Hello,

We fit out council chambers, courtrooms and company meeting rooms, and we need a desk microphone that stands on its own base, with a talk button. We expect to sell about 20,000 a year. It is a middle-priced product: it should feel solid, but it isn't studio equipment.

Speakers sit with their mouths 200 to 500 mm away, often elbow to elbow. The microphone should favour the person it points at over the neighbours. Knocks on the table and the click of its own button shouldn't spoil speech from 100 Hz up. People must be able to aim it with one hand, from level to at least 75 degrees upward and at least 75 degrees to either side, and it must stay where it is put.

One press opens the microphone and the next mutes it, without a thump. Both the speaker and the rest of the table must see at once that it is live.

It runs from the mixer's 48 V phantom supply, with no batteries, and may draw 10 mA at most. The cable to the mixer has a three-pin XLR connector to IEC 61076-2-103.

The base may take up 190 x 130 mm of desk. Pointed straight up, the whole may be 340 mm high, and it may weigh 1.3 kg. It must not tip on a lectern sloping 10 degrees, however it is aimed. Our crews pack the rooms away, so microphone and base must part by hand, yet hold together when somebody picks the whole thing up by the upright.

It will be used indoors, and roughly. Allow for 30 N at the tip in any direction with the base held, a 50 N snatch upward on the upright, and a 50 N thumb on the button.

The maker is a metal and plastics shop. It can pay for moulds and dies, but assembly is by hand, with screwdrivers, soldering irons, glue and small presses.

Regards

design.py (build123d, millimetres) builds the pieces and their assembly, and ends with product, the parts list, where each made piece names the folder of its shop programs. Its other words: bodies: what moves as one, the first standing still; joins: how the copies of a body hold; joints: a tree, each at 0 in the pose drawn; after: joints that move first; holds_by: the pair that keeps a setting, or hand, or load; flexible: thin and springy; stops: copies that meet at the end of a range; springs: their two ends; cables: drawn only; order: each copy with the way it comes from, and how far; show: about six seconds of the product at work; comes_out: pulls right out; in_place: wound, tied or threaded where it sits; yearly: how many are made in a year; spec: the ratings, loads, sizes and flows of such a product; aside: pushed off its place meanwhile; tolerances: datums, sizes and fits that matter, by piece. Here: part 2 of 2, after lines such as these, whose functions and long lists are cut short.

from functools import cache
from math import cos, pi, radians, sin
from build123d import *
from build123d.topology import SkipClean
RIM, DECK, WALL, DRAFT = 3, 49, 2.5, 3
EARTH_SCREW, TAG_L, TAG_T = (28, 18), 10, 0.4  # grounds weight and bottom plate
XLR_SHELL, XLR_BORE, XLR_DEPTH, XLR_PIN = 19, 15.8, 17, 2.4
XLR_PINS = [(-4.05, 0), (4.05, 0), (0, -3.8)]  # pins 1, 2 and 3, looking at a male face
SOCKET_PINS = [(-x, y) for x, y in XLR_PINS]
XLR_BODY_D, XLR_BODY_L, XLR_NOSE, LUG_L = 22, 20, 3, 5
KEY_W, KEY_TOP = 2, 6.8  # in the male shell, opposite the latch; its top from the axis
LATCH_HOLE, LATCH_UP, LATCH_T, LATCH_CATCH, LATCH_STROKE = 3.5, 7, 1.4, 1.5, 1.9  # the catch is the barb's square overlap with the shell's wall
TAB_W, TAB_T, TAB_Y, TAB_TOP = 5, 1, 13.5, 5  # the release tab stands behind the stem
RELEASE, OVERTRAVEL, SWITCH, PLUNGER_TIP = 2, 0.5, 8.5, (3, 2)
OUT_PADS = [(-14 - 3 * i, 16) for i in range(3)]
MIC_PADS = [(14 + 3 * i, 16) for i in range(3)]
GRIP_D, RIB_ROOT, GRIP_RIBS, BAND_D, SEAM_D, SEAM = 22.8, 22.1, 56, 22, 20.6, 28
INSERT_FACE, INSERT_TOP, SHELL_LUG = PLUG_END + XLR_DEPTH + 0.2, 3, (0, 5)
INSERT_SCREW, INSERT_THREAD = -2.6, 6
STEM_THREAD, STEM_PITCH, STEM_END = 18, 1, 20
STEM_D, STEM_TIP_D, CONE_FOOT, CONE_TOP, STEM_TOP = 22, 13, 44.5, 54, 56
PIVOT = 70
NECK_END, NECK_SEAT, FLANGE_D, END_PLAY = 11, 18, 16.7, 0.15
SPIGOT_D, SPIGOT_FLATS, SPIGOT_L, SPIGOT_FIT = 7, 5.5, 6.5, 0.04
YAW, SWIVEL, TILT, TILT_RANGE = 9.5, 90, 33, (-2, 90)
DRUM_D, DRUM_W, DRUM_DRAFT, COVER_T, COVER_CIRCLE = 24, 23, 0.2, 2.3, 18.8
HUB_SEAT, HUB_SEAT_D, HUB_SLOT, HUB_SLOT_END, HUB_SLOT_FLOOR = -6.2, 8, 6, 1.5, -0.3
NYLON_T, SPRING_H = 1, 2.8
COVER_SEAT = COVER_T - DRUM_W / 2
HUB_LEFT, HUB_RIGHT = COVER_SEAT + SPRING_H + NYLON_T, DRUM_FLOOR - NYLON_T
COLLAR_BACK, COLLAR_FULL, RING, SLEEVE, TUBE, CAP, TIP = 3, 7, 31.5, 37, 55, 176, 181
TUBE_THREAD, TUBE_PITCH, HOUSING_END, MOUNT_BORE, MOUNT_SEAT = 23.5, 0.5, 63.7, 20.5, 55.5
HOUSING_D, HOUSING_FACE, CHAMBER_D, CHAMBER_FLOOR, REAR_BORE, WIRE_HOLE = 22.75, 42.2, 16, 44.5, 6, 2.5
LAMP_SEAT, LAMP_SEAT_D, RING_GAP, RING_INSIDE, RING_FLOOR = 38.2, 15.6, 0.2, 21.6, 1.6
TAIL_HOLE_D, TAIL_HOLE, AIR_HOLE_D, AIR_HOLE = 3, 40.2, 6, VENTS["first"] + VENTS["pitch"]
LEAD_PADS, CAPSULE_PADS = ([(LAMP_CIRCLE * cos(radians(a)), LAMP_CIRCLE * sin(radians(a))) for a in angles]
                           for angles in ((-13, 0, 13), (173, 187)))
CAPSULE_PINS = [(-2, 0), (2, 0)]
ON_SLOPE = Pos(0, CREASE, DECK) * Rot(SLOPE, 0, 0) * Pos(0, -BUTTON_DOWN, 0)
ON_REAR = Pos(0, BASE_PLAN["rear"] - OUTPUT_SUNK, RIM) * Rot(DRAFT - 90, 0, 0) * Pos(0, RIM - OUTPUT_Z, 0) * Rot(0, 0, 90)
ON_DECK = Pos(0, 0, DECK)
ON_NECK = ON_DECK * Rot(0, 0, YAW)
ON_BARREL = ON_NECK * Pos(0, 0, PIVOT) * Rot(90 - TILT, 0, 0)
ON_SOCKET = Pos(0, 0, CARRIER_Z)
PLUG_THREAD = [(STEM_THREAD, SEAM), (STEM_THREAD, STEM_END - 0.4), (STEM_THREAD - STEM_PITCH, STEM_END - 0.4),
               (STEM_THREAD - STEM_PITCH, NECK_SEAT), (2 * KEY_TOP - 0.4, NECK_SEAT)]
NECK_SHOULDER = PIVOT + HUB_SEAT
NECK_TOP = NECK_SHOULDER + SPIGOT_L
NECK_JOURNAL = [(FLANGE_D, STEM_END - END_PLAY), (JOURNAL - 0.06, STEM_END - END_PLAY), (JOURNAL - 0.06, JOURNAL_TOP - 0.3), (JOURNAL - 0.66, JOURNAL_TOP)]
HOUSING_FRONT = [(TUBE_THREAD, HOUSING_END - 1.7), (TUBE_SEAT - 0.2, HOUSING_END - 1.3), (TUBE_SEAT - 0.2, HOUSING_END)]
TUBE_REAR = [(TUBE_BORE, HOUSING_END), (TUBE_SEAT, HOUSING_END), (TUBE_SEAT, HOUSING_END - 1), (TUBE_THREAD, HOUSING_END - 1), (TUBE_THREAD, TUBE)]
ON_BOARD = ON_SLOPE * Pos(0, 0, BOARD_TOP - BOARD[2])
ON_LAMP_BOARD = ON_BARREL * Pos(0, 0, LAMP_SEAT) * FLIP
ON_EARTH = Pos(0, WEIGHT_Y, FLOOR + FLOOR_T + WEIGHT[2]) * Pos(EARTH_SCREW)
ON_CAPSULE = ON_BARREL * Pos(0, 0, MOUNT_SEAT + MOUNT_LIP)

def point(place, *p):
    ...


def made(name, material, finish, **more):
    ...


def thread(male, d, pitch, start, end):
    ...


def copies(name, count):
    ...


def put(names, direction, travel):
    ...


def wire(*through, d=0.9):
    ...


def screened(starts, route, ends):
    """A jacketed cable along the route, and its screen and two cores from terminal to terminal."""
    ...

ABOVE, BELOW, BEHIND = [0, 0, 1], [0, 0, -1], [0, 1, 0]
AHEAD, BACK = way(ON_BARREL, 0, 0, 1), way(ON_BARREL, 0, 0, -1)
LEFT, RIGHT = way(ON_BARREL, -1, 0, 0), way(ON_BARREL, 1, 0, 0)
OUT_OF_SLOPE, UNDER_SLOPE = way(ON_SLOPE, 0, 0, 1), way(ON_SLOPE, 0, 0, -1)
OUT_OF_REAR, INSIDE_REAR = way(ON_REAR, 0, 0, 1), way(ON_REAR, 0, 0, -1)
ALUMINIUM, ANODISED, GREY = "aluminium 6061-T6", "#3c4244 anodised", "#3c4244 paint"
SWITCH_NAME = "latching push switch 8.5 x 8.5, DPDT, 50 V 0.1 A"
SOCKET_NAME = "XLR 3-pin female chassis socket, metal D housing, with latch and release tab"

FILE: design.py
Z, MINUS_Z = (0, 0, 1), (0, 0, -1)

product = {
    "name": "Desk microphone with shotgun barrel",
    "yearly": 20000,
    "pieces": {
        **made("Shell", "ABS", "#444b4c plastic"),
        **made("Stem plate", "aluminium 5052-H32", "aluminium"),
        **made("Panel", "PC", "#4a4747 plastic"),
        **made("Bezel", "ABS", "#26282a plastic"),
        **made("Button", "ABS", "#f0640f plastic"),
        **made("Main board", "FR4", "green plastic"),
        **made("Carrier", "mild steel S235", "zinc steel"),

        **made("Grommet", "rubber NR", "black rubber"),
        **made("Bottom plate", "steel DC01", "zinc steel"),
        **made("Weight", "mild steel S235", "zinc steel"),
        **made("Plug shell", "aluminium 6063-T6", ANODISED, threads=thread(False, STEM_THREAD, STEM_PITCH, SEAM, PLUG_THREAD[1][1])),
        **made("Stem", ALUMINIUM, ANODISED, threads=thread(True, STEM_THREAD, STEM_PITCH, SEAM, STEM_END)),
        **made("Neck", "free-cutting steel 11SMnPb30", "nickel"),
        **made("Hub", "brass C360", "brass"),
        **made("Pivot housing", "zinc", GREY),
        **made("Cover", "zinc", GREY),
        **made("Light ring", "PC", "#f55a14 plastic"),  # a translucent, diffusing grade
        **made("Vent sleeve", ALUMINIUM, ANODISED),
        **made("Capsule housing", ALUMINIUM, "aluminium", threads=thread(True, TUBE_THREAD, TUBE_PITCH, TUBE, HOUSING_FRONT[0][1])),
        **made("Vent cloth", "fabric", "black fabric"),
        **made("Lamp board", "FR4", "white plastic"),
        **made("Capsule mount", "silicone", "black rubber"),
        **made("Tube", ALUMINIUM, ANODISED, threads=thread(False, TUBE_THREAD, TUBE_PITCH, TUBE, TUBE_REAR[3][1])),
        **made("Liner", "fabric", "black fabric"),
        **made("Front cap", ALUMINIUM, ANODISED),
        **made("Pop filter", "foam", "black foam"),
        "Mesh": {"bought": "rimmed wire screen disc 19 mm, 18 mesh", "material": "stainless steel 304", "finish": "stainless steel", "grams": 1},
        "Capsule": {"bought": "cardioid electret microphone capsule 14 x 6.5, 2 to 10 V 0.4 mA", "finish": "black felt", "grams": 2},
        "Switch": {"bought": SWITCH_NAME, "finish": "black plastic", "grams": 1},
        "Switch plunger": {"bought": SWITCH_NAME, "finish": "white plastic", "grams": 0.2},
        "Indicator LED": {"bought": "rectangular LED 7 x 3, red, 2 V 5 mA", "finish": "#a01420 plastic", "grams": 0.3},
        "XLR socket": {"bought": SOCKET_NAME, "finish": "black paint", "grams": 25},
        "Socket latch": {"bought": SOCKET_NAME, "finish": "nickel", "grams": 1},
        "XLR output": {"bought": "XLR 3-pin male chassis connector, D flange", "finish": "nickel", "grams": 22},
        "Plug insert": {"bought": "XLR 3-pin male insert with keyway and shell lug", "finish": "black plastic", "grams": 6,
                        "threads": [{"male": False, "d": 2, "pitch": 0.4, "from": [0, XLR_BORE / 2, INSERT_SCREW], "to": [0, XLR_BORE / 2 - INSERT_THREAD, INSERT_SCREW]}]},
        "Grommet washer": {"bought": "steel fender washer 3.2 x 15 x 1.25", "material": "steel DC01", "finish": "zinc steel", "grams": 1.7},
        "Friction washer": {"bought": "nylon washer 8.4 x 15 x 1", "material": "PA6", "finish": "white plastic", "grams": 0.1},
        # Squeezed by 2.4 as fitted, and drawn 0.2 into its washer
        "Wave washer": {"bought": "crest-to-crest wave spring for a 15 bore, 5.2 free, 60 N at 2.8", "material": "spring steel", "finish": "blackened steel",
                        "grams": 0.5, "flexible": True},
        "O-ring": {"bought": "ORING 8x1.5"},  # greased, and squeezed by an eighth; like all rubber here it is drawn unsqueezed
        "Foot": {"bought": "FOOT 12x4"},
        "Board screw": {"bought": "TAPPING 2x8"},

        "Grommet screw": {"bought": "TAPPING 2.9x9.5"},
        "Bottom screw": {"bought": "TAPPING 3.5x9.5"},
        "Socket screw": {"bought": "ISO7045 M3x6"},
        "Output screw": {"bought": "ISO7045 M3x10"},
        "Output washer": {"bought": "ISO7089 M3"},
        "Output nut": {"bought": "ISO10511 M3"},
        "Weight screw": {"bought": "ISO7045 M3x6"},
        "Earth tag": {"bought": "solder tag for M3", "material": "brass C260", "finish": "nickel", "grams": 0.1},
        "Earth screw": {"bought": "ISO7045 M3x5"},
        "Cover screw": {"bought": "ISO7045 M1.6x4"},
        "Insert screw": {"bought": "ISO10642 M2x6"},
        "Lock screw": {"bought": "ISO4026 M3x6"},
    },

    "bodies": {
        "base": ["Shell-1"],
        "button": ["Button-1", "Switch plunger-1"],
        "latch": ["Socket latch-1"],
        "stem": ["Plug shell-1", "Plug insert-1", "Insert screw-1", "Stem-1"],
        "neck": ["Neck-1", "Hub-1", *copies("O-ring", 2),
                 *copies("Friction washer", 2)],  # loose, and may slip on either face
        "barrel": ["Pivot housing-1", "Wave washer-1", "Cover-1", *copies("Cover screw", 4), "Lock screw-1", "Light ring-1", "Vent sleeve-1", "Vent cloth-1",
                   "Capsule housing-1", "Lamp board-1", "Capsule mount-1", "Capsule-1", "Tube-1", "Liner-1", "Front cap-1", "Mesh-1", "Pop filter-1"],
    },
    "joins": [
        ["Stem plate-1", "Shell-1", "glue"], ["Panel-1", "Shell-1", "glue"], ["Bezel-1", "Shell-1", "glue"],
        *[[foot, "Bottom plate-1", "glue"] for foot in copies("Foot", 4)],
        ["Switch-1", "Main board-1", "solder"], ["Indicator LED-1", "Main board-1", "solder"], ["Button-1", "Switch plunger-1", "press"],
        ["Neck-1", "Hub-1", "press"], ["Front cap-1", "Tube-1", "press"], ["Pop filter-1", "Front cap-1", "press"],
        ["Capsule mount-1", "Capsule housing-1", "press"], ["Capsule-1", "Capsule mount-1", "press"],
        ["Lamp board-1", "Capsule housing-1", "glue"],  # a bead of conductive epoxy also grounds the bare housing
        ["Vent sleeve-1", "Capsule housing-1", "glue"], ["Vent cloth-1", "Capsule housing-1", "glue"], ["Light ring-1", "Capsule housing-1", "glue"],
        ["Liner-1", "Tube-1", "glue"], ["Mesh-1", "Front cap-1", "glue"],
        # Threads in metal get a removable locker, all but the earth screw and the output's self-locking nuts
    ],
    "joints": [
        {"name": "push", "type": "slide", "on": "base", "moves": "button", "at": point(ON_SLOPE, 0, 0, 0), "axis": OUT_OF_SLOPE,
         "range": [-OVERTRAVEL, RELEASE], "holds_by": ["Switch-1", "Switch plunger-1"]},
        {"name": "release", "type": "slide", "on": "base", "moves": "latch", "at": [0, TAB_Y, DECK], "axis": [0, -1, 0], "range": [0, LATCH_STROKE],
         "holds_by": ["XLR socket-1", "Socket latch-1"]},
        {"name": "unplug", "type": "slide", "on": "base", "moves": "stem", "at": [0, 0, DECK], "axis": ABOVE, "range": [0, 25], "comes_out": True,
         "after": {"release": LATCH_STROKE}, "holds_by": ["Socket latch-1", "Plug shell-1"]},
        {"name": "swivel", "type": "hinge", "on": "stem", "moves": "neck", "at": [0, 0, DECK + STEM_TOP], "axis": ABOVE,
         "range": [-SWIVEL - YAW, SWIVEL - YAW], "holds_by": ["O-ring-1", "Stem-1"]},
        {"name": "tilt", "type": "hinge", "on": "neck", "moves": "barrel", "at": [0, 0, DECK + PIVOT], "axis": LEFT,
         "range": [end - TILT for end in TILT_RANGE], "holds_by": ["Wave washer-1", "Friction washer-2"]},
    ],
    "stops": [
        *[{"joint": "push", "at": end, "between": ["Switch plunger-1", "Switch-1"]} for end in (-OVERTRAVEL, RELEASE)],
        *[{"joint": "release", "at": end, "between": ["Socket latch-1", "XLR socket-1"]} for end in (0, LATCH_STROKE)],
        {"joint": "unplug", "at": 0, "between": ["Plug shell-1", "XLR socket-1"]},
        *[{"joint": "swivel", "at": end - YAW, "between": ["Neck-1", "Plug shell-1"]} for end in (-SWIVEL, SWIVEL)],
        *[{"joint": "tilt", "at": end - TILT, "between": ["Pivot housing-1", "Neck-1"]} for end in TILT_RANGE],
    ],
    "springs": [{"copy": "Wave washer-1", "from": ["barrel", point(ON_BARREL, COVER_SEAT, 0, 0)],
                 "to": ["neck", point(ON_BARREL, HUB_LEFT - NYLON_T, 0, 0)]}],
    "cables": [  # a bead of silicone fixes the lead and the capsule's wires in the capsule housing's holes
        *[wire(("barrel", ON_CAPSULE, (*pin, -1), MINUS_Z), ("barrel", ON_BARREL, (0, pin[0] / 4, CHAMBER_FLOOR), MINUS_Z),
               ("barrel", ON_BARREL, (-REAR_BORE / 2, pin[0] / 4, TAIL_HOLE), (-1, 0, 0)), ("barrel", ON_BARREL, (-LAMP_SEAT_D / 2, pin[0] / 4, TAIL_HOLE), (-1, 0, 0)),
               ("barrel", ON_LAMP_BOARD, (*pad, 0), Z)) for pin, pad in zip(CAPSULE_PINS, CAPSULE_PADS)],
        *screened([("stem", ON_DECK, (*pin, INSERT_TOP + LUG_L), Z) for pin in SOCKET_PINS],
                  [("neck", ON_NECK, (0, 0, NECK_END + 2), Z), ("neck", ON_NECK, (0, 0, NECK_TOP), Z), ("barrel", ON_BARREL, (0, 0, DRUM_D / 2), Z),
                   ("barrel", ON_BARREL, (0, 0, TAIL_HOLE - 4), Z), ("barrel", ON_BARREL, (REAR_BORE / 2, 0, TAIL_HOLE), (1, 0, 0)),
                   ("barrel", ON_BARREL, (LAMP_SEAT_D / 2, 0, TAIL_HOLE), (1, 0, 0))],
                  [("barrel", ON_LAMP_BOARD, (*pad, 0), Z) for pad in LEAD_PADS]),
        wire(("stem", ON_DECK, (*SOCKET_PINS[0], INSERT_TOP + LUG_L - 1), (0, 1, 0)), ("stem", ON_DECK, (*SHELL_LUG, INSERT_TOP + LUG_L - 1), (-1, 0, 0))),
        *screened([("base", ON_SOCKET, (*pin, -XLR_BODY_L - LUG_L), (0, -1, -0.3)) for pin in SOCKET_PINS],
                  [("base", Pos(), (0, -10, 14.5), (0, -1, 0)), ("base", ON_BOARD, (*MIC_PADS[1], -5), Z)], [("base", ON_BOARD, (*pad, 0), Z) for pad in MIC_PADS]),
        *screened([("base", ON_REAR, (*pin, -XLR_BODY_L - LUG_L), MINUS_Z) for pin in XLR_PINS],
                  [("base", Pos(), (-2, 30, 21), (-1, -1, 0)), ("base", Pos(), (-19, 0, 18), (0, -1, 0)), ("base", ON_BOARD, (*OUT_PADS[1], -5), Z)],
                  [("base", ON_BOARD, (*pad, 0), Z) for pad in OUT_PADS]),
        wire(("base", ON_REAR, (*XLR_PINS[0], 2 - XLR_BODY_L - LUG_L), (0, -1, 0)), ("base", ON_EARTH, (0, TAG_L - 1, TAG_T), MINUS_Z)),
    ],
    # Wires are soldered as their pieces go in. With the collar upright, a mandrel through it lines the hub up for the neck, and the lead drops straight through.
    # The barrel is turned until its slots stand upright, and then locked
    "order": [
        {"group": "cap", "steps": [{"put": ["Front cap-1"]}, put("Mesh-1", BACK, 15), put("Pop filter-1", BACK, 15)]},
        {"group": "tube", "steps": [{"put": ["Tube-1"]}, put("Liner-1", AHEAD, 120), put("@cap", AHEAD, 15)]},
        {"group": "capsule", "steps": [{"put": ["Capsule mount-1"]}, put("Capsule-1", AHEAD, 15)]},
        {"group": "barrel", "steps": [
            {"put": ["Capsule housing-1"]}, {"put": ["Vent cloth-1"], "in_place": "wound"}, put("@capsule", AHEAD, 15), put("Lamp board-1", BACK, 30),
            put("@tube", AHEAD, 15), put("Vent sleeve-1", BACK, 45), put("Light ring-1", BACK, 25)]},
        {"group": "neck", "steps": [{"put": ["Neck-1"]}, put("O-ring-1", ABOVE, 30), put("O-ring-2", ABOVE, 25), put("Stem-1", ABOVE, 55)]},
        {"group": "microphone", "steps": [
            {"put": ["Pivot housing-1"]}, put("Friction washer-1", LEFT, 30), put("Hub-1", LEFT, 30),
            put("Friction washer-2", LEFT, 15), put("Wave washer-1", LEFT, 15), put("Cover-1", LEFT, 15), put(copies("Cover screw", 4), LEFT, 15),
            put("@neck", BELOW, 20), put("@barrel", AHEAD, 25), put("Lock screw-1", RIGHT, 10),
            put("Plug shell-1", BELOW, 20), put("Plug insert-1", BELOW, 45), put("Insert screw-1", BEHIND, 15)]},
        {"group": "board", "steps": [
            {"put": ["Main board-1"]}, put(["Switch-1", "Switch plunger-1"], OUT_OF_SLOPE, 15), put("Indicator LED-1", OUT_OF_SLOPE, 20),
            put("Button-1", OUT_OF_SLOPE, 15)]},
        {"group": "mount", "steps": [
            {"put": ["Carrier-1"]}, put(copies("Grommet", 4), ABOVE, 15),
            put(["XLR socket-1", "Socket latch-1"], BELOW, 20), put(copies("Socket screw", 2), BELOW, 35)]},
        {"group": "bottom", "steps": [
            {"put": ["Bottom plate-1"]}, put("Weight-1", ABOVE, 15), put(copies("Weight screw", 2), BELOW, 15), put(copies("Foot", 4), BELOW, 10),
            put("Earth tag-1", ABOVE, 10), put("Earth screw-1", ABOVE, 10)]},
        {"put": ["Shell-1"]}, put("Stem plate-1", ABOVE, 10), put("Bezel-1", OUT_OF_SLOPE, 20), put("Panel-1", OUT_OF_SLOPE, 10),
        put("@board", UNDER_SLOPE, 50), put(copies("Board screw", 2), UNDER_SLOPE, 40),
        put("@mount", BELOW, 55), put(copies("Grommet washer", 4), BELOW, 45), put(copies("Grommet screw", 4), BELOW, 50),
        put("XLR output-1", OUT_OF_REAR, 35), put(copies("Output screw", 2), OUT_OF_REAR, 15),
        put(copies("Output washer", 2), INSIDE_REAR, 25), put(copies("Output nut", 2), INSIDE_REAR, 25),
        put("@bottom", BELOW, 20), put(copies("Bottom screw", 4), BELOW, 15),
        {**put("@microphone", ABOVE, 30), "aside": {"Socket latch-1": [0, -LATCH_STROKE, 0]}},
    ],
    "show": [
        {"move": {"push": -OVERTRAVEL}, "seconds": 0.3}, {"move": {"push": RELEASE}, "seconds": 0.3},
        {"move": {"tilt": 45}, "seconds": 1.2}, {"move": {"tilt": -30, "swivel": -45}, "seconds": 1.5}, {"move": {"tilt": 0, "swivel": 0}, "seconds": 1.2},
        {"move": {"push": -OVERTRAVEL}, "seconds": 0.4}, {"move": {"push": 0}, "seconds": 0.2}, {"light": True, "seconds": 1.2},
    ],
    "tolerances": {  # the press fit alone keeps the barrel on the neck: 0.01 to 0.04 tight on the round
        "Hub": {"features": [{"at": [0, SPIGOT_D / 2, HUB_SEAT + SPIGOT_L / 2], "size": "H7"}]},
        "Neck": {"datums": [[0, NECK_JOURNAL[1][0] / 2, SEAM], [0, -KEY_TOP, NECK_SEAT], [KEY_TOP, KEY_W / 2, (NECK_END + NECK_SEAT) / 2]],
                 "features": [{"at": [0, (SPIGOT_D + SPIGOT_FIT) / 2, NECK_SHOULDER + SPIGOT_L / 2], "size": "h7"}]},
    },
    "spec": {"volts": 48, "watts": 0.35, "loads": [  # a firm push on the barrel's tip with the base held, a snatch at the stem, and a thumb on the button
        {"on": "Front cap-1", "newtons": 30, "way": LEFT, "at": point(ON_BARREL, 0, 0, CAP)}, {"joint": "tilt", "newton_metres": 5.4},
        {"joint": "swivel", "newton_metres": 5.4}, {"joint": "unplug", "newtons": 50}, {"joint": "push", "newtons": 50}]},
}
